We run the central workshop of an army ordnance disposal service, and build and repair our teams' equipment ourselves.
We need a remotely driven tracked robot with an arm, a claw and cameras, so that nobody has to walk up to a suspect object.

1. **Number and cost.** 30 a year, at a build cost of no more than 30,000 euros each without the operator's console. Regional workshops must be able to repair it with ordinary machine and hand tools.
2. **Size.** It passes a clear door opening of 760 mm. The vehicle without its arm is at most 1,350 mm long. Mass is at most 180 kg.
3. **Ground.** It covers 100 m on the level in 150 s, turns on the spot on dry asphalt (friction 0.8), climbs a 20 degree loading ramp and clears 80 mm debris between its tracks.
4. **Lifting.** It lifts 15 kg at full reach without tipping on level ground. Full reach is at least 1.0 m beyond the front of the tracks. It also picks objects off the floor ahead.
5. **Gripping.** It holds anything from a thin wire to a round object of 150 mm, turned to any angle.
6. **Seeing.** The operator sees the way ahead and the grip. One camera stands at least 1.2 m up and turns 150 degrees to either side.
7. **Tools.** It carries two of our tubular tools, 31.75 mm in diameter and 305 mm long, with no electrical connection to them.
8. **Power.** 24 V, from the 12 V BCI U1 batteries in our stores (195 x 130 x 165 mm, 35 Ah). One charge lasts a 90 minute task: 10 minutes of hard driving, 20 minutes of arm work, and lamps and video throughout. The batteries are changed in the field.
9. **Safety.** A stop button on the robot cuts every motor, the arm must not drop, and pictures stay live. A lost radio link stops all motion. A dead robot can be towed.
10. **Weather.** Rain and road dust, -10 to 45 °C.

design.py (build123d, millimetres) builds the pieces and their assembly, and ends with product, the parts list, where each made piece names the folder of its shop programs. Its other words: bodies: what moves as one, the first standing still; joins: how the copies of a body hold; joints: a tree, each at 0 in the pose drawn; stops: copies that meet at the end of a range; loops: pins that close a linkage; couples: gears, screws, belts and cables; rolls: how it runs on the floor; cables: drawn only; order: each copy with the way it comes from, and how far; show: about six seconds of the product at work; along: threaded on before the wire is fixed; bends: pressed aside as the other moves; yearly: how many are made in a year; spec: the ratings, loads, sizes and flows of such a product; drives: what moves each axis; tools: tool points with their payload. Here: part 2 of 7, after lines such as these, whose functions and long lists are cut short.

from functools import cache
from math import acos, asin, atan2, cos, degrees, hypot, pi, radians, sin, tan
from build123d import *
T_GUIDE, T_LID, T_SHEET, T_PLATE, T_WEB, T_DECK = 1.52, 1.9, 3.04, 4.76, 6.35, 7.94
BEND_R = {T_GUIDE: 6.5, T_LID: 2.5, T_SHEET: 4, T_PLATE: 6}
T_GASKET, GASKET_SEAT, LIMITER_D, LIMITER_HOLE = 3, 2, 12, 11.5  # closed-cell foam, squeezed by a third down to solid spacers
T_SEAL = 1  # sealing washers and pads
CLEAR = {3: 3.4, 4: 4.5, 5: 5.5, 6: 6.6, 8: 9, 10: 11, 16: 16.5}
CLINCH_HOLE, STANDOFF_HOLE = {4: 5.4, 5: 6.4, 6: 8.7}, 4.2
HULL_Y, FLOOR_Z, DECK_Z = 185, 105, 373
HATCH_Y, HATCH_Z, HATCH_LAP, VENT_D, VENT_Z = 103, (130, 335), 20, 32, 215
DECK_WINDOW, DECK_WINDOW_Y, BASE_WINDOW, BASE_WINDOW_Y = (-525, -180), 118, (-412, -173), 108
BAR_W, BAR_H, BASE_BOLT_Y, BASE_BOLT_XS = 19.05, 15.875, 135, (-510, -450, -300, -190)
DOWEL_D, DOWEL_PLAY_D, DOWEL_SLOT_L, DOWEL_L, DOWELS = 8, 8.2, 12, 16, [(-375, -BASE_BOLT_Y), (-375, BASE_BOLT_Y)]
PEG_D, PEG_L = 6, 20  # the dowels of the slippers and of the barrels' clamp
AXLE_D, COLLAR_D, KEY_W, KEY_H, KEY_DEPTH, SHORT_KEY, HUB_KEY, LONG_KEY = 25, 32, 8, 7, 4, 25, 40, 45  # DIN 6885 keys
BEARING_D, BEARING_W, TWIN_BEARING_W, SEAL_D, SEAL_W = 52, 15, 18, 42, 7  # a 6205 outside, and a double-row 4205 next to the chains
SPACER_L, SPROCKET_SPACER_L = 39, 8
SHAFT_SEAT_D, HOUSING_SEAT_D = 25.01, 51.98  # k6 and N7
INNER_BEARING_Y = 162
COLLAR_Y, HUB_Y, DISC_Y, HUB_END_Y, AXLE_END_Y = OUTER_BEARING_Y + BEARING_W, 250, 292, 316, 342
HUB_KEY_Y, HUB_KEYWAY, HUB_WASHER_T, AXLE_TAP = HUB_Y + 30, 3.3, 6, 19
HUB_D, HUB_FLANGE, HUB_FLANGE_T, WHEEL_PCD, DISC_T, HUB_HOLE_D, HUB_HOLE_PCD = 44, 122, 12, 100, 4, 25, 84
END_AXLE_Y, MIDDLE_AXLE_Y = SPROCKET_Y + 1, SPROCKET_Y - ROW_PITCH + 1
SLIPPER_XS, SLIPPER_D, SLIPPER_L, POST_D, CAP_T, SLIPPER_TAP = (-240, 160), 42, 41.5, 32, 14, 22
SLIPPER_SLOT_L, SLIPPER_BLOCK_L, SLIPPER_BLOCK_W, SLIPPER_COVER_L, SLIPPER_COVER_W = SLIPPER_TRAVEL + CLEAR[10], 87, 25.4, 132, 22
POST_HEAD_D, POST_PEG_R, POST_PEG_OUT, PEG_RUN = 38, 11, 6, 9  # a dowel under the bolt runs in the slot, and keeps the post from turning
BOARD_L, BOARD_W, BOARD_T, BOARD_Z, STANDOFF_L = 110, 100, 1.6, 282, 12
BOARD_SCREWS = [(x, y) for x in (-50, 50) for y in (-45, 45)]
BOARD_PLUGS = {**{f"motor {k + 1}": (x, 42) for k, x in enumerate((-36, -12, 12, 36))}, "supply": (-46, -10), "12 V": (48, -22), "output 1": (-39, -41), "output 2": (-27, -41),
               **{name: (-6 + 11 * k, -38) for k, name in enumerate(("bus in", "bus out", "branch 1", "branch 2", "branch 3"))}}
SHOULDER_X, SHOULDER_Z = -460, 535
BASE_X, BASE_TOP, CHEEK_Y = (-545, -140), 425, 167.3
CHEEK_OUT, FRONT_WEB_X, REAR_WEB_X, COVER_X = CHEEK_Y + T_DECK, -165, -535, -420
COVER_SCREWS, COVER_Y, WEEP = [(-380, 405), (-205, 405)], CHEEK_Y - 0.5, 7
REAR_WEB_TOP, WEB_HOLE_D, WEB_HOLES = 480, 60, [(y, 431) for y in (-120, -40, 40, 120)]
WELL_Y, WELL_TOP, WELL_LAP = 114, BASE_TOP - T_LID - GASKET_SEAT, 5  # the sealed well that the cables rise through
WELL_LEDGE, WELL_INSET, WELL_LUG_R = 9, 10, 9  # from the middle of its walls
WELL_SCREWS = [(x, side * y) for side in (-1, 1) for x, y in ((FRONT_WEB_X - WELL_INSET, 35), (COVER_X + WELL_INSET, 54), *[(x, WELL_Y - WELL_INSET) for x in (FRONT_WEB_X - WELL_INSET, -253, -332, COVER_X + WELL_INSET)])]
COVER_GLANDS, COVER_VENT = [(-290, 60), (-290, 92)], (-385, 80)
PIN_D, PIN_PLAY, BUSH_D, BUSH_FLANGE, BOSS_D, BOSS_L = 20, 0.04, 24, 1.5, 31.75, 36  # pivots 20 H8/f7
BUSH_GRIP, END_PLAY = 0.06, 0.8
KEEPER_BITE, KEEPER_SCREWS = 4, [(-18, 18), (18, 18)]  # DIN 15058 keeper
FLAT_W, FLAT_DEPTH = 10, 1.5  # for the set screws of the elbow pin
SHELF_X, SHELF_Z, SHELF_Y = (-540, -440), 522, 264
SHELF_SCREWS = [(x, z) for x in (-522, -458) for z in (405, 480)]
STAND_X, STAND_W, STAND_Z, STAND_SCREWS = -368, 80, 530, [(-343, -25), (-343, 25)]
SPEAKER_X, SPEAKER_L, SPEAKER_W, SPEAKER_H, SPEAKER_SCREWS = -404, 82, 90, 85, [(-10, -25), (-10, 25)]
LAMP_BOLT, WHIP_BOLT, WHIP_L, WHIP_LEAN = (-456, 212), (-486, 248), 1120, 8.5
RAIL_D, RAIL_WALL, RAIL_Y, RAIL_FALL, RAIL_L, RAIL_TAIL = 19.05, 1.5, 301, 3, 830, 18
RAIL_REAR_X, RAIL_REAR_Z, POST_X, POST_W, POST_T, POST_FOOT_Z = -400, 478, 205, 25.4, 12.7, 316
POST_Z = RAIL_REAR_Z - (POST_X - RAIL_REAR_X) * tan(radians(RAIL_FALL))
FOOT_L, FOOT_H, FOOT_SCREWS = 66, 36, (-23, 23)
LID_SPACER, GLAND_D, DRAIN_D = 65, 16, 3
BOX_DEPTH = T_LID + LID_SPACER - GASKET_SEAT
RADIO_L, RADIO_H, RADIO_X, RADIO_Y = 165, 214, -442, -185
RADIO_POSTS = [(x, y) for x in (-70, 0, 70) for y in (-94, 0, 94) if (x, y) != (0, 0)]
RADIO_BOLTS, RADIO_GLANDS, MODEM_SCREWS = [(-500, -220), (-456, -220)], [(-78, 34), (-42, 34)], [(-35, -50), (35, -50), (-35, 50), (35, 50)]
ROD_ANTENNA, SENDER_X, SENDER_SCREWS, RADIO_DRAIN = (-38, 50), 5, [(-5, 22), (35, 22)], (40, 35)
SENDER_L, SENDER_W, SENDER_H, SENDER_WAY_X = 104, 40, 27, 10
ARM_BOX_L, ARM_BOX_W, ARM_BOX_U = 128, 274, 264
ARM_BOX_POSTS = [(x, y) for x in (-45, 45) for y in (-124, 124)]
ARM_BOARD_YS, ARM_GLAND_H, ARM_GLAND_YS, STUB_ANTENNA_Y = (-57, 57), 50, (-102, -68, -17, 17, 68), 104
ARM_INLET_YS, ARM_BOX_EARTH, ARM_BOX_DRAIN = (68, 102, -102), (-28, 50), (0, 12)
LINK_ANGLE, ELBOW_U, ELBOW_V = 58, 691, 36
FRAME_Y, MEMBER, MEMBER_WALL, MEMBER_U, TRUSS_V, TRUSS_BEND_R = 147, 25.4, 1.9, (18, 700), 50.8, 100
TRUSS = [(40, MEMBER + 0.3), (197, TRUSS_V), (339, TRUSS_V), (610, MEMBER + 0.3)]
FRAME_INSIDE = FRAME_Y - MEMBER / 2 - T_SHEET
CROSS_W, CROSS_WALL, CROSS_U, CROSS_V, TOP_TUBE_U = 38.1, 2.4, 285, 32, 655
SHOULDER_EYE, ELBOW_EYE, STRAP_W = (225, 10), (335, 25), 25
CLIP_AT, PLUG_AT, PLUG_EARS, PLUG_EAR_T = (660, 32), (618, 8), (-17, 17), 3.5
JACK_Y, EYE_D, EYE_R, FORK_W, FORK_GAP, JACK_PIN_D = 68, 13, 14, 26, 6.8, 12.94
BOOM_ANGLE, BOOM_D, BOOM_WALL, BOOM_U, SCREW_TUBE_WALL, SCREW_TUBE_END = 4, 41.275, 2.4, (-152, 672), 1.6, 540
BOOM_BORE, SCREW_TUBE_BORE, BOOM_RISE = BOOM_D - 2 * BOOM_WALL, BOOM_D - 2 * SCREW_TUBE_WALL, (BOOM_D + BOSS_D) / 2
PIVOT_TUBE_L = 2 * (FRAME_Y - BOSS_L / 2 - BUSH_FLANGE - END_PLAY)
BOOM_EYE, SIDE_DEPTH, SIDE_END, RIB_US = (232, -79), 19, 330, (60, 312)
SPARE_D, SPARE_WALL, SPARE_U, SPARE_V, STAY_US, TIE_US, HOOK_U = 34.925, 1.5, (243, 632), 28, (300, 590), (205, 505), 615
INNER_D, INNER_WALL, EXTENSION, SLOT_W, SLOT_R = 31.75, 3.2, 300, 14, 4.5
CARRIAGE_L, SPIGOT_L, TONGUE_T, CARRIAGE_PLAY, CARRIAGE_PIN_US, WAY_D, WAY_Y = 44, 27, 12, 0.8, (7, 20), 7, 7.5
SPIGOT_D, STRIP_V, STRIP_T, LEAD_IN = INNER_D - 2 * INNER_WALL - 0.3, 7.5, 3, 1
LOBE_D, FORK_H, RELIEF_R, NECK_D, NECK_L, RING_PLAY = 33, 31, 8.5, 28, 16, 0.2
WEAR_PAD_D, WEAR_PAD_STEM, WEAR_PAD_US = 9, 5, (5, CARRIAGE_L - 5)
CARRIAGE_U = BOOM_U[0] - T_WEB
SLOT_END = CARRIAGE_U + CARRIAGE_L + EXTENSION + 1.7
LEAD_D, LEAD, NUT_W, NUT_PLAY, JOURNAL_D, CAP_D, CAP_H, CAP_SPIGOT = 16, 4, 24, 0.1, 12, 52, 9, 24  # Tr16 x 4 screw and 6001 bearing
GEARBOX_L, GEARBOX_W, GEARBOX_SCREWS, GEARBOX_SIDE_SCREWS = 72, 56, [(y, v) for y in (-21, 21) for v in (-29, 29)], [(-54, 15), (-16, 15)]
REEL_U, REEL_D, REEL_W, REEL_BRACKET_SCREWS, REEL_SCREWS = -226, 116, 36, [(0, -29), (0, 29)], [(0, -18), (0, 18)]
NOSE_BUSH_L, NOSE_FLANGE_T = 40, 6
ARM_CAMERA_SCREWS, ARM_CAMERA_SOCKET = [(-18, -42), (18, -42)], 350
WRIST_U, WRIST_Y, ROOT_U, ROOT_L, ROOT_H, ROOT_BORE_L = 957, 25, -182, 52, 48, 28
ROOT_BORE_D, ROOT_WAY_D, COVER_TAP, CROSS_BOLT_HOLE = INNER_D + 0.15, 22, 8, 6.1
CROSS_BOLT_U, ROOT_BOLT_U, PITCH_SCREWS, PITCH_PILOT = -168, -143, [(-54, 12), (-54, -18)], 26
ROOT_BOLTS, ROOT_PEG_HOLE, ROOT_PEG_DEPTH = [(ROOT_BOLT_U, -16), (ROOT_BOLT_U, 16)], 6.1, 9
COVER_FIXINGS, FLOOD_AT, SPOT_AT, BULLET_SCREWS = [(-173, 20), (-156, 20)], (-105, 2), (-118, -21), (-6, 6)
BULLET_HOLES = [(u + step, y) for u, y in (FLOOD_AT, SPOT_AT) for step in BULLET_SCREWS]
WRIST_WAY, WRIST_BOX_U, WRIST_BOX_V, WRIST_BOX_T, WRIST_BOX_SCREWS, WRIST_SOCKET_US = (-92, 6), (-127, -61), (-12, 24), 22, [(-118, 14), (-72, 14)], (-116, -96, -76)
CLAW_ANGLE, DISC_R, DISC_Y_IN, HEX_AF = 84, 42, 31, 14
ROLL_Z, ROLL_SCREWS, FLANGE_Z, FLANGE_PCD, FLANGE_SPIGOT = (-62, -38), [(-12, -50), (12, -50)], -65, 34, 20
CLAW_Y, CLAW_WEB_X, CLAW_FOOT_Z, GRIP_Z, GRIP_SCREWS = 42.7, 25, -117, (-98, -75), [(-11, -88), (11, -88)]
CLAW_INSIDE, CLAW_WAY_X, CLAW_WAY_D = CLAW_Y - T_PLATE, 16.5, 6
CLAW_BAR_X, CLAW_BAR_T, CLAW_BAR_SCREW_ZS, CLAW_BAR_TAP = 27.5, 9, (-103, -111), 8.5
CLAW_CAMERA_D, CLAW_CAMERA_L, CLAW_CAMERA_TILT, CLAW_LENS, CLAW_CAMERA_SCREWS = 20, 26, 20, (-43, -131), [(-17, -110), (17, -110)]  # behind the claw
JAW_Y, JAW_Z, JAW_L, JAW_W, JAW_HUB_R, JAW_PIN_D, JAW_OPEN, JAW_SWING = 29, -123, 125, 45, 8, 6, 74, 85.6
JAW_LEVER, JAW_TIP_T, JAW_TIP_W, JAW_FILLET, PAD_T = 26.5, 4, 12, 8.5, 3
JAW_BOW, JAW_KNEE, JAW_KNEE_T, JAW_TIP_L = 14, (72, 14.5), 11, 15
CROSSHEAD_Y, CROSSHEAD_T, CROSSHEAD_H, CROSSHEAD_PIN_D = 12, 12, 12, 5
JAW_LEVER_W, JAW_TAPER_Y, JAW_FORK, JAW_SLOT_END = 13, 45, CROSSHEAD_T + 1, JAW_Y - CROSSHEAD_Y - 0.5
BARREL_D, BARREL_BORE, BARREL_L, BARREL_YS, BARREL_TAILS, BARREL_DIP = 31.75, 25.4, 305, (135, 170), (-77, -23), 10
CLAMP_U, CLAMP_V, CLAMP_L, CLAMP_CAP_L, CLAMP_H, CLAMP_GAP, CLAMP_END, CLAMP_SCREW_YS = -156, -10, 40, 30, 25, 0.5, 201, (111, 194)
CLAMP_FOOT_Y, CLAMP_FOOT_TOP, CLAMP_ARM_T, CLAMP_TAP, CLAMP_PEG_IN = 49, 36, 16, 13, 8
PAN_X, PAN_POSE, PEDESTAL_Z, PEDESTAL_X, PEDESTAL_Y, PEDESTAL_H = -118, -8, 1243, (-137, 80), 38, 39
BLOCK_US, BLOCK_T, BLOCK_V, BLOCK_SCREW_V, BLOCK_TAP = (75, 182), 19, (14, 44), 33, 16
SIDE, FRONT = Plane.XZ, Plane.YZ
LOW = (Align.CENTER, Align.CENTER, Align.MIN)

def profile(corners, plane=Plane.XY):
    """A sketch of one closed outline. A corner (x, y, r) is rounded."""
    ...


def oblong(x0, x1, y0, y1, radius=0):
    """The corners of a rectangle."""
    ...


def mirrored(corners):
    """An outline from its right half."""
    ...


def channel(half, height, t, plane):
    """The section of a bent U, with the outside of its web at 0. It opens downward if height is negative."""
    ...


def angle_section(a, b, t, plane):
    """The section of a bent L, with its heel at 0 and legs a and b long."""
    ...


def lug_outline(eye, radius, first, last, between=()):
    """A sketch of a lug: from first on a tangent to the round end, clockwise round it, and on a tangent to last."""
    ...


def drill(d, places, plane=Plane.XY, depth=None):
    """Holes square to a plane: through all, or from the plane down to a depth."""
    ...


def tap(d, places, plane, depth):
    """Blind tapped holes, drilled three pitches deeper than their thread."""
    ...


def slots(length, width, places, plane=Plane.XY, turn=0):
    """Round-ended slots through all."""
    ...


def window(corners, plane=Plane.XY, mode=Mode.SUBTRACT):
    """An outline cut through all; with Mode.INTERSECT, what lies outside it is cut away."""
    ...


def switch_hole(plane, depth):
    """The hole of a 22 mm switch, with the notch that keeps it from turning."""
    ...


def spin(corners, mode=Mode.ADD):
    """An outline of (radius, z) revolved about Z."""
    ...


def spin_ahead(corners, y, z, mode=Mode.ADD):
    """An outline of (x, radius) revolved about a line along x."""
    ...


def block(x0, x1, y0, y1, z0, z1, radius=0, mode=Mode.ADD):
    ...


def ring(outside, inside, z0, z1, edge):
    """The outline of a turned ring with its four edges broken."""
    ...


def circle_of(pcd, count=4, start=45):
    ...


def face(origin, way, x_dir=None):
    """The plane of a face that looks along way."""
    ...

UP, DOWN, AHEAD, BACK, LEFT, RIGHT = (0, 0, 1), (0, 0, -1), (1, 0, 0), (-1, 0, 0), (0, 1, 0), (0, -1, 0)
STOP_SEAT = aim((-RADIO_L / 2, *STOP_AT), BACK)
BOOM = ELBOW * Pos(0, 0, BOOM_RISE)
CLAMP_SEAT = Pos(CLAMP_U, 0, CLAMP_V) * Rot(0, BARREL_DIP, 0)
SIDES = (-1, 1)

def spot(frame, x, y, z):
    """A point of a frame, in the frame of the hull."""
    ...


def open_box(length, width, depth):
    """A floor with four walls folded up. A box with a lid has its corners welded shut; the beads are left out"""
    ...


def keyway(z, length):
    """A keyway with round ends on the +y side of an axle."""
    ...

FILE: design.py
def axle(inner_end, key):
    """z is the distance from the middle of the hull."""
    seat, slip, collar, thread_y = SHAFT_SEAT_D / 2, (AXLE_D - 0.04) / 2, COLLAR_D / 2, HUB_END_Y - 4
    with BuildPart() as shaft:
        spin([(0, inner_end), (slip - 1, inner_end), (slip, inner_end + 1), (slip, INNER_BEARING_Y - 2), (seat, INNER_BEARING_Y - 1), (seat, COLLAR_Y), (collar - 1, COLLAR_Y), (collar, COLLAR_Y + 3), (collar, HUB_Y - 0.5), (collar - 0.5, HUB_Y),
              (slip, HUB_Y), (slip, thread_y - 1), (slip - 1, thread_y), (6.5, thread_y), (6.5, HUB_END_Y), (8, HUB_END_Y), (8, AXLE_END_Y - 1.5), (6.5, AXLE_END_Y), (0, AXLE_END_Y)])
        tap(8, [(0, 0)], face((0, 0, inner_end), DOWN), AXLE_TAP)
        keyway(inner_end + key / 2, key + KEY_W)  # open at the end, for a square key that bears on its whole length
        keyway(HUB_KEY_Y, HUB_KEY)
    return shaft.part


@cache
def make_end_axle():
    return axle(END_AXLE_Y, SHORT_KEY)


@cache
def make_middle_axle():
    return axle(MIDDLE_AXLE_Y, LONG_KEY)


@cache
def make_wheel_hub():
    """z = 0 is the face that the rim lies on."""
    back, front, bore, barrel, flange = HUB_Y - DISC_Y, HUB_END_Y - DISC_Y, AXLE_D / 2, HUB_D / 2, HUB_FLANGE / 2
    with BuildPart() as hub:
        spin([(bore + 0.8, back), (barrel - 1, back), (barrel, back + 1), (barrel, -HUB_FLANGE_T - 2), (barrel + 2, -HUB_FLANGE_T), (flange - 1, -HUB_FLANGE_T), (flange, 1 - HUB_FLANGE_T), (flange, -1), (flange - 1, 0),
              (barrel, 0), (barrel, front - 1), (barrel - 1, front), (bore + 0.8, front), (bore, front - 0.8), (bore, back + 0.8)])
        window(oblong(-KEY_W / 2, KEY_W / 2, 0, bore + HUB_KEYWAY))
        drill(10, circle_of(WHEEL_PCD, start=0))
        drill(HUB_HOLE_D, circle_of(HUB_HOLE_PCD))
    return hub.part


@cache
def make_inner_spacer(length=SPACER_L):
    with BuildPart() as spacer:
        spin(ring(31, AXLE_D + 0.2, 0, length, 0.4))
    return spacer.part


def make_sprocket_spacer():
    return make_inner_spacer(SPROCKET_SPACER_L)


@cache
def make_outer_spacer():
    with BuildPart() as spacer:
        spin(ring(BEARING_D - 0.2, 46, 0, SPACER_L, 0.4))
    return spacer.part


@cache
def make_end_washer():
    with BuildPart() as washer:
        Cylinder(18, T_PLATE, align=LOW)
        Hole(CLEAR[8] / 2)
    return washer.part


@cache
def make_slipper_post():
    """Its whole end face bears on the beam, on both sides of the slot."""
    shank, head, length = POST_D / 2, POST_HEAD_D / 2, SLIPPER_L + 0.5
    with BuildPart() as post:
        spin([(0, 0), (shank - 0.5, 0), (shank, -0.5), (shank, -length), (head, -length), (head, -length - 2.5), (head - 0.5, -length - 3), (0, -length - 3)])
        tap(10, [(0, 0)], Plane.XY, SLIPPER_TAP)
        drill(PEG_D, [(POST_PEG_R, 0)], Plane.XY, PEG_L - POST_PEG_OUT + 1)
    return post.part


@cache
def make_chain_slipper():
    with BuildPart() as slipper:
        spin(ring(SLIPPER_D, POST_D + 0.2, -SLIPPER_L, 0, 0.8))
    return slipper.part


@cache
def make_slipper_cap():
    with BuildPart() as cap:
        spin([(CLEAR[10] / 2, 0), (23.5, 0), (24, 0.5), (24, CAP_T - 5), (19, CAP_T), (CLEAR[10] / 2, CAP_T)])
    return cap.part


@cache
def make_slipper_cover():
    """It slides with the bolt and keeps the slot in the wall shut."""
    with BuildPart() as cover:
        block(-SLIPPER_COVER_W / 2, SLIPPER_COVER_W / 2, -SLIPPER_COVER_L / 2, SLIPPER_COVER_L / 2, 0, T_LID, 5)
        drill(CLEAR[10], [(0, 0)])
    return cover.part


# Rails


def round_tube(d, wall, x0, x1):
    with BuildSketch(FRONT.offset(x0)) as sketch:
        Circle(d / 2)
        Circle(d / 2 - wall, mode=Mode.SUBTRACT)
    extrude(sketch.sketch, x1 - x0)


def square_tube(width, height, wall, x0, x1):
    with BuildSketch(FRONT.offset(x0)) as sketch:
        RectangleRounded(width, height, 1.5 * wall)
        RectangleRounded(width - 2 * wall, height - 2 * wall, 0.5 * wall, mode=Mode.SUBTRACT)
    extrude(sketch.sketch, x1 - x0)


@cache
def make_rail():
    with BuildPart() as rail:
        round_tube(RAIL_D, RAIL_WALL, -RAIL_TAIL, RAIL_L - RAIL_TAIL)
    return rail.part


STUB_BITE = 5
FRONT_STUB_L, REAR_STUB_L = RAIL_Y - HULL_Y - T_PLATE - POST_T, RAIL_Y - CHEEK_OUT - T_PLATE


def rail_stub(length):
    """A tube coped for the rail, whose axis lies at x = length."""
    with BuildPart() as stub:
        round_tube(RAIL_D, RAIL_WALL, 0, length - STUB_BITE)
        drill(RAIL_D, [(length, 0)])
    return stub.part


@cache
def make_front_stub():
    return rail_stub(FRONT_STUB_L)


@cache
def make_rear_stub():
    return rail_stub(REAR_STUB_L)


RAIL_POST_SPAN = (-FOOT_H / 2 + 4, round(POST_Z - POST_FOOT_Z) + 13)


@cache
def make_rail_post():
    with BuildPart() as post:
        square_tube(POST_W, POST_T, MEMBER_WALL, *RAIL_POST_SPAN)
    return post.part


@cache
def make_rail_foot():
    with BuildPart() as foot:
        extrude(profile(oblong(-FOOT_L / 2, FOOT_L / 2, -FOOT_H / 2, FOOT_H / 2, 5)), T_PLATE)
        slots(CLEAR[6] + 2, CLEAR[6], [(x, 0) for x in FOOT_SCREWS])
    return foot.part


# Arm base


@cache
def make_base_plate():
    with BuildPart() as plate:
        extrude(profile(oblong(BASE_X[0], FRONT_WEB_X + 12, -CHEEK_Y, CHEEK_Y)), T_DECK)
        window(oblong(*BASE_WINDOW, -BASE_WINDOW_Y, BASE_WINDOW_Y, 20))
        drill(CLEAR[10], [(x, side * BASE_BOLT_Y) for x in BASE_BOLT_XS for side in SIDES])
        drill(DOWEL_PLAY_D, DOWELS[:1])
        slots(DOWEL_SLOT_L, DOWEL_PLAY_D, DOWELS[1:], turn=90)  # it takes up the shrinkage of both weldments
    return plate.part


@cache
def make_base_cheek():
    top = SHOULDER_Z + 33
    with BuildPart() as cheek:
        extrude(profile([(BASE_X[0], DECK_Z), (BASE_X[1], DECK_Z), (BASE_X[1], BASE_TOP, 4), (-345, BASE_TOP, 15), (-360, 505, 20), (SHOULDER_X + 35, top, 20), (SHOULDER_X - 35, top, 20), (BASE_X[0], 520, 20)], SIDE), T_DECK / 2, both=True)
        drill(PIN_D, [(SHOULDER_X, SHOULDER_Z)], SIDE)
        drill(6, SHELF_SCREWS + [(SHOULDER_X + x, SHOULDER_Z + z) for x, z in KEEPER_SCREWS] + [(RAIL_REAR_X + x, RAIL_REAR_Z) for x in FOOT_SCREWS], SIDE)
        drill(CLEAR[6], COVER_SCREWS, SIDE)  # wide, so that the cover finds its height on its spacers
    return cheek.part


def base_web(top, holes=()):
    """Its lower corners are cut off, so that rain runs out."""
    floor = DECK_Z + T_DECK
    with BuildPart() as web:
        extrude(profile(mirrored([(CHEEK_Y - WEEP, floor), (CHEEK_Y, floor + WEEP), (CHEEK_Y, top)]), FRONT), T_PLATE / 2, both=True)
        if holes:
            drill(WEB_HOLE_D, holes, FRONT)
    return web.part


@cache
def make_low_web():
    return base_web(WELL_TOP)


@cache
def make_rear_web():
    return base_web(REAR_WEB_TOP, WEB_HOLES)


@cache
def make_well_side():
    with BuildPart() as side:
        extrude(profile(oblong(COVER_X + T_PLATE / 2, FRONT_WEB_X - T_PLATE / 2, DECK_Z + T_DECK, WELL_TOP), SIDE), T_PLATE / 2, both=True)
    return side.part


def well_rim(lap, t, holes):
    """A band round the well from lap outside the middle of its walls, with a lug at each screw."""
    with BuildSketch() as opening:
        add(profile(oblong(COVER_X + WELL_LEDGE, FRONT_WEB_X - WELL_LEDGE, WELL_LEDGE - WELL_Y, WELL_Y - WELL_LEDGE)))
        with Locations(*WELL_SCREWS):
            Circle(WELL_LUG_R, mode=Mode.SUBTRACT)
    extrude(profile(oblong(COVER_X - lap, FRONT_WEB_X + lap, -WELL_Y - lap, WELL_Y + lap, 2)), -t)
    extrude(opening.sketch, -t, mode=Mode.SUBTRACT)
    drill(holes, WELL_SCREWS)


@cache
def make_well_frame():
    """It is welded into the well flush with its walls, and takes the screws that draw the cover down all round."""
    with BuildPart() as frame:
        well_rim(-T_PLATE / 2, T_WEB, 5)
    return frame.part


@cache
def make_well_gasket():
    with BuildPart() as gasket:
        well_rim(WELL_LAP, T_GASKET, LIMITER_HOLE)
    return gasket.part


@cache
def make_base_cover():
    """It lies on the well, and its flanges go down between the webs."""
    rear, front, notch = COVER_X - WELL_LAP, FRONT_WEB_X + WELL_LAP, COVER_Y - BEND_R[T_LID] - T_LID - 1.5
    with BuildPart() as cover:
        extrude(channel(COVER_Y, -32, T_LID, face((rear, 0, BASE_TOP), AHEAD)), front - rear)
        for web in (COVER_X, FRONT_WEB_X):
            for side in SIDES:
                window(oblong(web - WELL_LAP, web + WELL_LAP, *sorted((side * notch, side * CHEEK_OUT))))
        drill(CLINCH_HOLE[5], COVER_SCREWS, SIDE)
        drill(CLEAR[5], STAND_SCREWS + WELL_SCREWS)
        drill(CLEAR[GLAND_D], COVER_GLANDS)
        drill(VENT_D + 0.5, [COVER_VENT])  # for the upper vent of the battery bay
    return cover.part


@cache
def make_camera_stand():
    t, radius, foot, tail = T_PLATE, BEND_R[T_PLATE], STAND_X + 40, SPEAKER_X - 36
    with BuildPart() as stand:
        extrude(profile([(foot, BASE_TOP), (foot, BASE_TOP + t), (STAND_X + t, BASE_TOP + t, radius), (STAND_X + t, STAND_Z, radius + t), (tail, STAND_Z), (tail, STAND_Z - t), (STAND_X, STAND_Z - t, radius), (STAND_X, BASE_TOP, radius + t)], SIDE), STAND_W / 2, both=True)
        drill(CLEAR[5], STAND_SCREWS + [(SPEAKER_X + x, y) for x, y in SPEAKER_SCREWS])
    return stand.part


def shelf(side, holes):
    with BuildPart() as bracket:
        extrude(angle_section(side * (SHELF_Y - CHEEK_OUT), DECK_Z + 3 - SHELF_Z, T_PLATE, face((SHELF_X[0], side * CHEEK_OUT, SHELF_Z), AHEAD)), 180)
        window([(SHELF_X[0], DECK_Z + 3, 4), (-360, DECK_Z + 3, 3), (-422, 430, 4), (SHELF_X[1], 430, 4), (SHELF_X[1], SHELF_Z + 1), (SHELF_X[0], SHELF_Z + 1)], SIDE, Mode.INTERSECT)
        drill(CLEAR[6], SHELF_SCREWS, SIDE)
        for d, places in holes:
            drill(d, places)
    return bracket.part


@cache
def make_radio_shelf():
    return shelf(-1, [(CLEAR[6], RADIO_BOLTS)])


@cache
def make_lamp_shelf():
    return shelf(1, [(CLEAR[8], [LAMP_BOLT, WHIP_BOLT])])


SHOULDER_PIN_SPAN, ELBOW_PIN_HALF = (-CHEEK_OUT, CHEEK_OUT + 11), FRAME_Y + BOSS_L / 2 + 3


def plain_pin(d, z0, z1, edge):
    spin([(0, z0), (d / 2 - edge, z0), (d / 2, z0 + edge), (d / 2, z1 - edge), (d / 2 - edge, z1), (0, z1)])


@cache
def make_shoulder_pin():
    with BuildPart() as pin:
        plain_pin(PIN_D - PIN_PLAY, *SHOULDER_PIN_SPAN, 1)
        block(PIN_D / 2 - KEEPER_BITE, PIN_D, -PIN_D, PIN_D, CHEEK_OUT - 0.1, CHEEK_OUT + T_PLATE + 0.3, mode=Mode.SUBTRACT)
    return pin.part


@cache
def make_keeper():
    with BuildPart() as keeper:
        extrude(profile(oblong(-29, 29, PIN_D / 2 - KEEPER_BITE + 0.1, 29, 3), SIDE), -T_PLATE)
        drill(CLEAR[6], KEEPER_SCREWS, SIDE)
    return keeper.part


@cache
def make_elbow_pin():
    with BuildPart() as pin:
        plain_pin(PIN_D - PIN_PLAY, -ELBOW_PIN_HALF, ELBOW_PIN_HALF, 1)
        for side in SIDES:  # flats for the set screws
            block(PIN_D / 2 - FLAT_DEPTH, PIN_D, -PIN_D, PIN_D, side * FRAME_Y - FLAT_W / 2, side * FRAME_Y + FLAT_W / 2, mode=Mode.SUBTRACT)
    return pin.part


@cache
def make_pivot_bush():
    """Its bore is turned larger by as much as the press fit closes it."""
    bore, seat, length = (PIN_D + BUSH_GRIP) / 2, (BUSH_D + BUSH_GRIP) / 2, BOSS_L - 4
    with BuildPart() as bush:
        spin([(bore + 0.5, BUSH_FLANGE), (15.2, BUSH_FLANGE), (15.5, BUSH_FLANGE - 0.3), (15.5, 0), (seat, 0), (seat, 1.2 - length), (seat - 0.5, -length), (bore + 0.5, -length), (bore, 0.5 - length), (bore, BUSH_FLANGE - 0.5)])
    return bush.part


@cache
def make_jack_pin():
    shank, groove = JACK_PIN_D / 2, -FORK_W - 0.2
    with BuildPart() as pin:
        spin([(0, 4), (8.5, 4), (9, 3.5), (9, 0), (shank, 0), (shank, groove - 3.5), (shank - 1, groove - 4.5), (0, groove - 4.5)])
        spin(oblong(5, shank + 1, groove - 1.25, groove), Mode.SUBTRACT)  # groove for a DIN 6799 clip
    return pin.part


# Sheet boxes


def box_lid(length, width, t, posts, border=0):
    with BuildPart() as lid:
        extrude(profile(oblong(-length / 2, length / 2, -width / 2, width / 2, 1)), t)
        if border:
            window(oblong(border - length / 2, length / 2 - border, border - width / 2, width / 2 - border, 5))
        drill(10 if border else CLEAR[5], posts)
    return lid.part

@cache
def make_radio_box():
    with BuildPart() as box:
        open_box(RADIO_L, RADIO_H, BOX_DEPTH)
        drill(CLEAR[5], RADIO_POSTS)
        drill(CLEAR[4], MODEM_SCREWS)
        drill(CLEAR[GLAND_D], RADIO_GLANDS, FRONT.offset(RADIO_L / 2), 2 * T_LID)
        drill(CLEAR[6], [(x - RADIO_X, RADIO_Y - y) for x, y in RADIO_BOLTS], SIDE.offset(RADIO_H / 2), 2 * T_LID)
        top = SIDE.offset(2 * T_LID - RADIO_H / 2)
        drill(CLEAR[10], [ROD_ANTENNA], top, 3 * T_LID)
        drill(CLEAR[4], SENDER_SCREWS, top, 3 * T_LID)
        drill(CLEAR[8], [(SENDER_X + SENDER_WAY_X, SENDER_SCREWS[0][1])], top, 3 * T_LID)
        drill(DRAIN_D, [RADIO_DRAIN], SIDE.offset(RADIO_H / 2), 2 * T_LID)
        switch_hole(Plane(STOP_SEAT), 2 * T_LID)
    return box.part


@cache
def make_radio_lid():
    return box_lid(RADIO_L, RADIO_H, T_LID, RADIO_POSTS)


@cache
def make_radio_gasket():
    return box_lid(RADIO_L, RADIO_H, T_GASKET, RADIO_POSTS, 21)


@cache
def make_sender_pad():
    with BuildPart() as pad:
        block(-SENDER_L / 2, SENDER_L / 2, -SENDER_W / 2 + 3, SENDER_W / 2 - 3, 0, T_SEAL, 4)
        drill(CLEAR[4], [(x - SENDER_X, 0) for x, z in SENDER_SCREWS])
        drill(CLEAR[8], [(SENDER_WAY_X, 0)])
    return pad.part


@cache
def make_arm_box():
    with BuildPart() as box:
        open_box(ARM_BOX_L, ARM_BOX_W, BOX_DEPTH)
        drill(CLEAR[5], ARM_BOX_POSTS)
        drill(STANDOFF_HOLE, [(x, at + y) for at in ARM_BOARD_YS for y, x in BOARD_SCREWS])
        drill(CLEAR[GLAND_D], [(y, ARM_GLAND_H) for y in ARM_GLAND_YS], FRONT.offset(ARM_BOX_L / 2), 2 * T_LID)
        drill(CLEAR[10], [(STUB_ANTENNA_Y, ARM_GLAND_H)], FRONT.offset(ARM_BOX_L / 2), 2 * T_LID)
        lower_end = FRONT.offset(2 * T_LID - ARM_BOX_L / 2)
        drill(CLEAR[GLAND_D], [(y, ARM_GLAND_H) for y in ARM_INLET_YS], lower_end, 3 * T_LID)
        drill(DRAIN_D, [ARM_BOX_DRAIN], lower_end, 3 * T_LID)
        drill(CLEAR[5], [ARM_BOX_EARTH], SIDE.offset(ARM_BOX_W / 2), 2 * T_LID)
    return box.part


@cache
def make_arm_box_lid():
    return box_lid(ARM_BOX_L, ARM_BOX_W, T_LID, ARM_BOX_POSTS)


@cache
def make_arm_box_gasket():
    return box_lid(ARM_BOX_L, ARM_BOX_W, T_GASKET, ARM_BOX_POSTS, 21)


@cache
def make_driver_board():
    with BuildPart() as board:
        extrude(profile(oblong(-BOARD_L / 2, BOARD_L / 2, -BOARD_W / 2, BOARD_W / 2)), BOARD_T)
        drill(3.2, BOARD_SCREWS)
        drill(1.8, [(BOARD_PLUGS["supply"][0] + 5.33, BOARD_PLUGS["supply"][1] - 5.62)])  # the peg of the Mega-Fit header
    return board.part


# Lower link


@cache
def make_front_member():
    with BuildPart() as member:
        square_tube(MEMBER, MEMBER, MEMBER_WALL, *MEMBER_U)
    return member.part


@cache
def make_rear_member():
    with BuildPart() as member:
        with BuildLine(SIDE) as path:
            FilletPolyline(*TRUSS, radius=TRUSS_BEND_R)
        with BuildSketch(Plane((TRUSS[0][0], 0, TRUSS[0][1]), x_dir=LEFT, z_dir=(TRUSS[1][0] - TRUSS[0][0], 0, TRUSS[1][1] - TRUSS[0][1]))):
            RectangleRounded(MEMBER, MEMBER, 1.5 * MEMBER_WALL)
            RectangleRounded(MEMBER - 2 * MEMBER_WALL, MEMBER - 2 * MEMBER_WALL, 0.5 * MEMBER_WALL, mode=Mode.SUBTRACT)
        sweep(path=path.line)
    return member.part


@cache
def make_foot_gusset():
    with BuildPart() as gusset:
        extrude(lug_outline((0, 0), 25, (90, -7), (50, 34), [(90, 40)]), T_SHEET / 2, both=True)
        drill(BOSS_D + 0.25, [(0, 0)], SIDE)
    return gusset.part


@cache
def make_middle_gusset():
    with BuildPart() as gusset:
        extrude(profile(oblong(CROSS_U - 36, CROSS_U + 36, -7, TRUSS_V + 7, 5), SIDE), T_SHEET / 2, both=True)
    return gusset.part


@cache
def make_head_gusset():
    with BuildPart() as gusset:
        extrude(profile([(570, -7, 4), (630, -7, 10), (640, -19, 6), (706, -19, 6), (724, 34, 20), (706, 65, 15), (656, 65, 4), (630, 34, 10), (570, 36, 4)], SIDE), T_SHEET / 2, both=True)
        drill(BOSS_D + 0.25, [(ELBOW_U, ELBOW_V)], SIDE)
        drill(CLEAR[8], [CLIP_AT], SIDE)
        drill(3, [(PLUG_AT[0] + u, PLUG_AT[1]) for u in PLUG_EARS], SIDE)
    return gusset.part


@cache
def make_foot_boss():
    with BuildPart() as boss:
        spin(ring(BOSS_D, BUSH_D, -BOSS_L / 2, BOSS_L / 2, 0.5))
    return boss.part


@cache
def make_head_boss():
    with BuildPart() as boss:
        spin(ring(BOSS_D, PIN_D, -BOSS_L / 2, BOSS_L / 2, 0.5))
        drill(6, [(0, 0)], FRONT.offset(BOSS_D / 2), BOSS_D / 2)
    return boss.part


@cache
def make_cross_tube():
    with BuildPart() as tube:
        square_tube(CROSS_W, CROSS_W, CROSS_WALL, -FRAME_INSIDE, FRAME_INSIDE)
        drill(4, [(0, 0)], depth=CROSS_W)  # vent
    return tube.part


@cache
def make_top_tube():
    with BuildPart() as tube:
        square_tube(MEMBER, MEMBER, MEMBER_WALL, -FRAME_INSIDE, FRAME_INSIDE)
        drill(4, [(0, 0)], depth=MEMBER)  # vent
    return tube.part


def link_lug(eye, way):
    root, half = CROSS_U + way * CROSS_W / 2, CROSS_W / 2 - 1.5 * CROSS_WALL
    with BuildPart() as lug:
        extrude(lug_outline(eye, EYE_R + 1, (root, CROSS_V + way * half), (root, CROSS_V - way * half)), T_WEB / 2, both=True)
        drill(EYE_D, [eye], SIDE)
    return lug.part


@cache
def make_shoulder_lug():
    return link_lug(SHOULDER_EYE, -1)


@cache
def make_elbow_lug():
    return link_lug(ELBOW_EYE, 1)


@cache
def make_box_strap():
    with BuildPart() as strap:
        extrude(profile(oblong(-STRAP_W / 2, STRAP_W / 2, -FRAME_Y - 6, FRAME_Y + 6, 3)), -T_SHEET)
        drill(CLEAR[5], [(0, y) for x, y in ARM_BOX_POSTS[:2]])
    return strap.part


# Boom


@cache
def make_pivot_tube():
    with BuildPart() as tube:
        spin(ring(BOSS_D, BUSH_D, -PIVOT_TUBE_L / 2, PIVOT_TUBE_L / 2, 0.5))
    return tube.part


@cache
def make_boom_side():
    """The origin lies on the elbow's axis."""
    top = BOSS_D / 2
    with BuildPart() as side:
        extrude(lug_outline(BOOM_EYE, EYE_R + 1, (280, -SIDE_DEPTH), (211, -SIDE_DEPTH), [(8, -SIDE_DEPTH), (8, top), (SIDE_END, top), (SIDE_END, -SIDE_DEPTH)]), T_WEB / 2, both=True)
        drill(BOSS_D, [(0, 0)], SIDE)
        drill(EYE_D, [BOOM_EYE], SIDE)
    return side.part


@cache
def make_boom_rib():
    half, top = JACK_Y - T_WEB / 2, -BOOM_D / 2 - 3
    with BuildPart() as rib:
        extrude(profile(mirrored([(half, -BOOM_RISE - SIDE_DEPTH), (half, top), (38, top, 5), (26, -11, 3)]), FRONT), T_WEB / 2, both=True)
        drill(BOOM_D, [(0, 0)], FRONT)
        drill(CLEAR[6], ARM_CAMERA_SCREWS, FRONT)
    return rib.part


def slit_tube(wall, end, side):
    """A tube with the slot in which the carriage's tongue runs."""
    round_tube(BOOM_D, wall, BOOM_U[0], end)
    extrude(profile(oblong(BOOM_U[0] - 10, SLOT_END, -SLOT_W / 2, SLOT_W / 2, SLOT_R), SIDE), -side * BOOM_D, mode=Mode.SUBTRACT)


@cache
def make_boom_tube():
    with BuildPart() as tube:
        slit_tube(BOOM_WALL, BOOM_U[1], -1)
    return tube.part


@cache
def make_screw_tube():
    with BuildPart() as tube:
        slit_tube(SCREW_TUBE_WALL, SCREW_TUBE_END, 1)
        drill(CLEAR[4], [(SCREW_TUBE_END - 8, 0)])
    return tube.part


@cache
def make_spare_tube():
    with BuildPart() as tube:
        round_tube(SPARE_D, SPARE_WALL, *SPARE_U)
    return tube.part


def tube_tie(span, other_d):
    """A web between the boom tube and a tube beside it."""
    with BuildPart() as tie:
        extrude(profile(oblong(11, span - 10, -12, 12), FRONT), T_WEB / 2, both=True)
        drill(BOOM_D, [(0, 0)], FRONT)
        drill(other_d, [(span, 0)], FRONT)
    return tie.part


@cache
def make_screw_tube_tie():
    return tube_tie(JACK_Y, BOOM_D)


@cache
def make_spare_tube_tie():
    return tube_tie(hypot(JACK_Y, SPARE_V), SPARE_D)


@cache
def make_boom_hook():
    with BuildPart() as hook:
        extrude(profile([(-14, 0), (8, 0), (8, -8, 3), (20, -32, 3), (11, -37, 3), (-1, -13, 2.5), (-6, -13, 2), (-7, -19, 2), (-14, -19, 3)], SIDE), T_PLATE / 2, both=True)
    return hook.part


@cache
def make_tail_flange():
    with BuildPart() as flange:
        extrude(profile(oblong(-JACK_Y - 30, 28, -37, 37, 5), FRONT), -T_WEB)
        drill(BOOM_BORE, [(0, 0)], FRONT)
        drill(SCREW_TUBE_BORE, [(-JACK_Y, 0)], FRONT)
        window(oblong(-JACK_Y, 0, -SLOT_W / 2, SLOT_W / 2), FRONT)
        drill(5, [(y - JACK_Y, v) for y, v in GEARBOX_SCREWS] + REEL_BRACKET_SCREWS, FRONT)
    return flange.part


@cache
def make_reel_bracket():
    """The origin lies on the boom's axis, at the back of the tail flange, whose opening it shuts as far as the gear motor."""
    heel = REEL_W / 2 + T_SHEET + 8
    with BuildPart() as bracket:
        extrude(angle_section(REEL_U - CARRIAGE_U - 14, GEARBOX_W / 2 + 0.5 - JACK_Y - heel, T_SHEET, Plane.XY.offset(-37).shift_origin((0, heel, -37))), 74)
        drill(CLEAR[5], REEL_BRACKET_SCREWS, FRONT)
        drill(16, [(WAY_Y, 0)], FRONT)  # the wrist's cable runs through without touching
        drill(CLEAR[5], [(REEL_U - CARRIAGE_U + u, v) for u, v in REEL_SCREWS], SIDE)
    return bracket.part


@cache
def make_pedestal_block():
    half = PEDESTAL_Y - T_SHEET - 0.1
    with BuildPart() as saddle:
        extrude(profile(oblong(-half, half, *BLOCK_V, 2), FRONT), BLOCK_T / 2, both=True)
        drill(BOOM_D, [(0, 0)], FRONT)
        for side in SIDES:
            tap(8, [(0, 0)], face((0, side * half, BLOCK_SCREW_V), (0, side, 0)), BLOCK_TAP)
    return saddle.part


@cache
def make_nose_bush():
    bore, seat = (INNER_D + 0.25) / 2, (BOOM_BORE - 0.25) / 2
    with BuildPart() as bush:
        spin([(bore + 0.8, NOSE_FLANGE_T), (21, NOSE_FLANGE_T), (21.5, NOSE_FLANGE_T - 0.5), (21.5, 0), (seat, 0), (seat, 0.8 - NOSE_BUSH_L), (seat - 0.8, -NOSE_BUSH_L), (bore + 0.8, -NOSE_BUSH_L), (bore, 0.8 - NOSE_BUSH_L), (bore, NOSE_FLANGE_T - 0.8)])
    return bush.part


@cache
def make_screw_cap():
    seat, race = (SCREW_TUBE_BORE - 0.25) / 2, 27.98 / 2  # 28 N7 for the 6001 bearing
    with BuildPart() as cap:
        spin([(0, CAP_H), (CAP_D / 2 - 1, CAP_H), (CAP_D / 2, CAP_H - 1), (CAP_D / 2, 0), (seat, 0), (seat, 0.8 - CAP_SPIGOT), (seat - 0.8, -CAP_SPIGOT), (14.5, -CAP_SPIGOT), (race, 0.5 - CAP_SPIGOT), (race, 8 - CAP_SPIGOT), (10, 8 - CAP_SPIGOT), (10, 0), (0, 0)])
        drill(4, [(0, -8)], FRONT)
        drill(8, [(0, 0)])  # for the grease plug
    return cap.part


INNER_SPAN = (CARRIAGE_U + CARRIAGE_L + NECK_L, WRIST_U + ROOT_U + ROOT_BORE_L)


@cache
def make_inner_tube():
    with BuildPart() as tube:
        round_tube(INNER_D, INNER_WALL, *INNER_SPAN)
        drill(5, [(INNER_SPAN[0] + u, 0) for u in CARRIAGE_PIN_US])
        drill(CROSS_BOLT_HOLE, [(WRIST_U + CROSS_BOLT_U, 0)], SIDE)
    return tube.part


@cache
def make_carriage():
    """A piston in the boom tube, joined by a tongue to a fork that holds the lead nut. x = 0 is its back.
    It runs on the ring round its neck and on the pads of its fork, which bear only up and down and let the welded tubes lie a millimetre nearer or further apart."""
    neck, spigot, shoulder = NECK_D / 2, SPIGOT_D / 2, CARRIAGE_L + NECK_L
    with BuildPart() as carriage:
        with BuildSketch(FRONT):
            with Locations((-JACK_Y, 0)):
                Circle(LOBE_D / 2)
                Rectangle(2 * LOBE_D, FORK_H, mode=Mode.INTERSECT)
            Circle(LOBE_D / 2)
            with Locations((-JACK_Y / 2, 0)):
                Rectangle(JACK_Y, TONGUE_T + RELIEF_R)
                with Locations(*[(0, side * (TONGUE_T / 2 + RELIEF_R)) for side in SIDES]):
                    SlotCenterToCenter(JACK_Y - LOBE_D - 2, 2 * RELIEF_R, mode=Mode.SUBTRACT)
            with Locations((-JACK_Y - 15, 0)):
                SlotCenterToCenter(30, LEAD_D + 1.5, mode=Mode.SUBTRACT)
        extrude(amount=CARRIAGE_L)
        spin_ahead([(CARRIAGE_L, 0), (CARRIAGE_L, neck), (shoulder, neck), (shoulder, spigot), (shoulder + SPIGOT_L - LEAD_IN, spigot), (shoulder + SPIGOT_L, spigot - LEAD_IN), (shoulder + SPIGOT_L, 0)], 0, 0)
        block((CARRIAGE_L - NUT_W) / 2 - NUT_PLAY, (CARRIAGE_L + NUT_W) / 2 + NUT_PLAY, -JACK_Y - 20, -JACK_Y + NUT_W / 2 + NUT_PLAY, -20, 20, mode=Mode.SUBTRACT)
        drill(WAY_D, [(WAY_Y, 0)], FRONT)
        drill(5, [(shoulder + u, 0) for u in CARRIAGE_PIN_US])
        drill(WEAR_PAD_STEM, [(u, -JACK_Y) for u in WEAR_PAD_US])
    return carriage.part


@cache
def make_wear_ring():
    """It is captive between the carriage and the end of the inner tube."""
    with BuildPart() as wear_ring:
        spin(ring(BOOM_BORE - CARRIAGE_PLAY, NECK_D + RING_PLAY, 0, NECK_L - RING_PLAY, 0.6))
    return wear_ring.part


@cache
def make_wear_pad():
    """Its crown follows the bore of the screw tube."""
    stem, head, crown = (WEAR_PAD_STEM + 0.08) / 2, WEAR_PAD_D / 2, (SCREW_TUBE_BORE - CARRIAGE_PLAY - FORK_H) / 2
    with BuildPart() as pad:
        spin([(0, -WEAR_PAD_STEM), (stem - 0.4, -WEAR_PAD_STEM), (stem, 0.4 - WEAR_PAD_STEM), (stem, 0), (head, 0), (head, crown - 0.6), (head - 2.5, crown), (0, crown)])
    return pad.part


# Wrist and claw


@cache
def make_wrist_root():
    with BuildPart() as root:
        extrude(profile(oblong(-WRIST_Y, WRIST_Y, -ROOT_H / 2, ROOT_H / 2, 2), FRONT.offset(ROOT_U)), ROOT_L)
        drill(ROOT_BORE_D, [(0, 0)], face((ROOT_U, 0, 0), BACK), ROOT_BORE_L)
        spin_ahead([(ROOT_U, 0), (ROOT_U, ROOT_BORE_D / 2 + LEAD_IN), (ROOT_U + LEAD_IN, ROOT_BORE_D / 2), (ROOT_U + LEAD_IN, 0)], 0, 0, Mode.SUBTRACT)
        drill(ROOT_WAY_D, [(0, 0)], FRONT)
        drill(CROSS_BOLT_HOLE, [(CROSS_BOLT_U, 0)], SIDE)
        drill(CLEAR[6], ROOT_BOLTS, SIDE)
        drill(ROOT_PEG_HOLE, [(ROOT_BOLT_U, 0)], face((0, WRIST_Y, 0), LEFT), ROOT_PEG_DEPTH)
        tap(4, COVER_FIXINGS, Plane.XY.offset(ROOT_H / 2), COVER_TAP)
    return root.part


@cache
def make_wrist_plate():
    top = ROOT_H / 2
    with BuildPart() as plate:
        extrude(lug_outline((0, 0), 35, (-58, top), (-55, -35), [(-80, -50), (-110, -46), (ROOT_U, -top), (ROOT_U, top)]), T_PLATE / 2, both=True)
        drill(PITCH_PILOT + 0.3, [(0, 0)], SIDE)
        drill(CLEAR[5], PITCH_SCREWS, SIDE)
        drill(CLEAR[6], ROOT_BOLTS + [(CROSS_BOLT_U, 0), (ROOT_BOLT_U, 0)], SIDE)
        drill(CLEAR[GLAND_D], [WRIST_WAY], SIDE)
        drill(CLEAR[4], WRIST_BOX_SCREWS, SIDE)
    return plate.part


@cache
def make_wrist_cover():
    with BuildPart() as cover:
        extrude(profile(oblong(ROOT_U, -62, -WRIST_Y - T_PLATE, WRIST_Y + T_PLATE, 3)), T_SHEET)
        drill(CLEAR[4], COVER_FIXINGS + BULLET_HOLES)
    return cover.part


@cache
def make_wrist_cheek():
    with BuildPart() as cheek:
        extrude(lug_outline((0, 0), DISC_R, (-24, ROLL_Z[0]), (24, ROLL_Z[0])), T_DECK / 2, both=True)
        with BuildSketch(SIDE):
            RegularPolygon(HEX_AF / 2, 6, major_radius=False)
        extrude(amount=T_DECK, both=True, mode=Mode.SUBTRACT)
        drill(CLEAR[5], ROLL_SCREWS, SIDE)
    return cheek.part


@cache
def make_claw_frame():
    bend = FLANGE_Z - BEND_R[T_PLATE] - T_PLATE - 1
    with BuildPart() as frame:
        extrude(channel(CLAW_Y, CLAW_FOOT_Z - FLANGE_Z, T_PLATE, face((0, 0, FLANGE_Z), AHEAD)), 40, both=True)
        window(mirrored([(35, CLAW_FOOT_Z, 2), (33, -97), (CLAW_WEB_X, bend), (CLAW_WEB_X, FLANGE_Z + 1)]), SIDE, Mode.INTERSECT)
        drill(FLANGE_SPIGOT + 0.2, [(0, 0)])
        drill(CLAW_WAY_D, [(side * CLAW_WAY_X, 0) for side in SIDES])  # for the leads of camera and grip
        drill(CLEAR[4], circle_of(FLANGE_PCD))
        drill(CLEAR[4], GRIP_SCREWS + [(side * CLAW_BAR_X, z) for side in SIDES for z in CLAW_BAR_SCREW_ZS], SIDE)
    return frame.part


@cache
def make_claw_bar():
    half, top = CLAW_INSIDE - 0.1, GRIP_Z[0] - 1
    with BuildPart() as bar:
        extrude(profile(mirrored([(half, JAW_Z - 8.5, 7), (half, top, 1)]), FRONT), CLAW_BAR_T / 2, both=True)
        drill(JAW_PIN_D, [(side * JAW_Y, JAW_Z) for side in SIDES], FRONT)
        drill(4, CLAW_CAMERA_SCREWS, FRONT)  # either bar takes the camera
        for side in SIDES:
            for z in CLAW_BAR_SCREW_ZS:
                tap(4, [(0, 0)], face((0, side * half, z), (0, side, 0)), CLAW_BAR_TAP)
    return bar.part


JAW_LEVER_ANGLE = 180 + (90 - JAW_OPEN) + JAW_SWING / 2
JAW_SHUT = JAW_SWING - JAW_OPEN
JAW_TIP = (JAW_L, -JAW_TIP_T / 2)
JAW_HEEL = (JAW_L - JAW_TIP_L, JAW_TIP[1] - JAW_TIP_L * tan(radians(JAW_SHUT)))


def jaw_flank():
    """Hub, blade and lever of a jaw, seen along its pin. The blade is hollow, so that it cups a pipe; when it is shut, its tip lies flat on the other."""
    bow, back = JAW_HUB_R - 0.7, (JAW_KNEE[0], JAW_KNEE[1] + JAW_KNEE_T, 25)
    with BuildSketch() as flank:
        Circle(JAW_HUB_R)
        add(profile([(0, -JAW_HUB_R), (JAW_BOW, -bow), (*JAW_KNEE, JAW_FILLET), JAW_HEEL, JAW_TIP, (JAW_L, JAW_TIP_T / 2), back, (JAW_BOW, bow, JAW_FILLET), (0, JAW_HUB_R)]))
        Rectangle(JAW_LEVER, JAW_LEVER_W, JAW_LEVER_ANGLE, align=(Align.MIN, Align.CENTER))
        fillet([corner for corner in flank.vertices() if corner.Y < 1 and hypot(corner.X, corner.Y) < JAW_HUB_R + 1], JAW_FILLET)
    return flank.face()


@cache
def make_jaw():
    """It swings about X; y runs to its tip, and its lower face grips."""
    with BuildPart() as jaw:
        extrude(FRONT * jaw_flank(), JAW_W / 2, both=True)
        drill(JAW_PIN_D + 0.1, [(0, 0)], FRONT)
        slots(2 * (JAW_LEVER - JAW_SLOT_END) + CROSSHEAD_PIN_D + 0.1, CROSSHEAD_PIN_D + 0.1, [(JAW_LEVER, 0)], FRONT.rotated((JAW_LEVER_ANGLE, 0, 0)))
        window(mirrored([(JAW_W / 2, -JAW_LEVER - 5), (JAW_W / 2, JAW_TAPER_Y), (JAW_TIP_W / 2, JAW_L)]), mode=Mode.INTERSECT)
        with Locations(Rot(JAW_LEVER_ANGLE, 0, 0) * Pos(0, JAW_HUB_R + 1, 0)):
            Box(JAW_FORK, JAW_LEVER, 18, align=(Align.CENTER, Align.MIN, Align.CENTER), mode=Mode.SUBTRACT)
    return jaw.part


def jaw_face(start, end):
    """The place of a gripping face between two corners of the flank."""
    return Pos(0, *start) * Rot(degrees(atan2(end[1] - start[1], end[0] - start[0])), 0, 0)


FINGER_FACE, TIP_FACE = jaw_face(JAW_KNEE, JAW_HEEL), jaw_face(JAW_HEEL, JAW_TIP)


@cache
def make_jaw_pad():
    with BuildPart() as pad:
        extrude(profile(mirrored([(15, 4, 2), (9, 41, 2)])), -PAD_T)
    return pad.part


@cache
def make_tip_pad():
    """The two meet flat before the stroke ends, with 2 mm to spare between them, so that they pinch a wire or a cloth."""
    with BuildPart() as pad:
        extrude(profile(mirrored([(JAW_TIP_W / 2 + 2.5, 0.5, 2), (JAW_TIP_W / 2, JAW_TIP_L, 2)])), -PAD_T)
    return pad.part


@cache
def make_crosshead():
    with BuildPart() as crosshead:
        extrude(profile(oblong(-CROSSHEAD_Y - 6, CROSSHEAD_Y + 6, -CROSSHEAD_H / 2, CROSSHEAD_H / 2, 5), FRONT), CROSSHEAD_T / 2, both=True)
        drill(CROSSHEAD_PIN_D, [(side * CROSSHEAD_Y, 0) for side in SIDES], FRONT)
        drill(CLEAR[5], [(0, 0)])
    return crosshead.part


def on_clamp(u, v):
    """A place on the side of the wrist root, as the clamp's foot sees it."""
    return spot(CLAMP_SEAT.inverse(), u, WRIST_Y + T_PLATE, v)


CLAMP_MOUNTS, CLAMP_PEG = [on_clamp(*place) for place in ROOT_BOLTS + [(CROSS_BOLT_U, 0)]], on_clamp(ROOT_BOLT_U, 0)


@cache
def make_clamp_base():
    """Its foot stands over the solid wrist root, on a dowel and three bolts that pass right through the wrist."""
    side, knee = WRIST_Y + T_PLATE, CLAMP_SCREW_YS[0]
    with BuildPart() as base:
        extrude(profile([(side, -CLAMP_ARM_T), (knee - 20, -CLAMP_ARM_T, 20), (knee, -CLAMP_H, 10), (CLAMP_END, -CLAMP_H), (CLAMP_END, -CLAMP_GAP),
                         (CLAMP_FOOT_Y, -CLAMP_GAP, 10), (CLAMP_FOOT_Y, CLAMP_FOOT_TOP, 4), (side, CLAMP_FOOT_TOP)], FRONT), CLAMP_L / 2, both=True)
        drill(BARREL_D, [(y, 0) for y in BARREL_YS], FRONT)
        drill(5, [(0, y) for y in CLAMP_SCREW_YS])
        for mount in CLAMP_MOUNTS:
            tap(6, [(0, 0)], face(mount, RIGHT), CLAMP_TAP)
        drill(PEG_D, [(0, 0)], face(CLAMP_PEG, RIGHT), CLAMP_PEG_IN + 1)
    return base.part


@cache
def make_clamp_cap():
    with BuildPart() as cap:
        extrude(profile(oblong(CLAMP_SCREW_YS[0] - 8, CLAMP_END, CLAMP_GAP, CLAMP_H), FRONT), CLAMP_CAP_L / 2, both=True)
        drill(BARREL_D, [(y, 0) for y in BARREL_YS], FRONT)
        drill(CLEAR[5], [(0, y) for y in CLAMP_SCREW_YS])
    return cap.part


@cache
def make_tool_barrel():
    with BuildPart() as barrel:
        spin(ring(BARREL_D, BARREL_BORE, 0, BARREL_L, 1))
    return barrel.part


# Camera head


PEDESTAL_HOLES = [(spot(BOOM, u, 0, BLOCK_SCREW_V).X - PAN_X, spot(BOOM, u, 0, BLOCK_SCREW_V).Z - PEDESTAL_Z) for u in BLOCK_US]


@cache
def make_pedestal():
    rear, front = (x - PAN_X for x in PEDESTAL_X)
    with BuildPart() as pedestal:
        extrude(channel(PEDESTAL_Y, -PEDESTAL_H, T_SHEET, FRONT.offset(rear)), front - rear)
        window([(rear, 1), (rear, -8), (rear + 26, -26, 5), (rear + 28, -PEDESTAL_H, 2), (front, -PEDESTAL_H, 3), (front, 1)], SIDE, Mode.INTERSECT)
        drill(CLEAR[16], [(0, 0)])
        drill(CLEAR[8], PEDESTAL_HOLES, SIDE)
    return pedestal.part
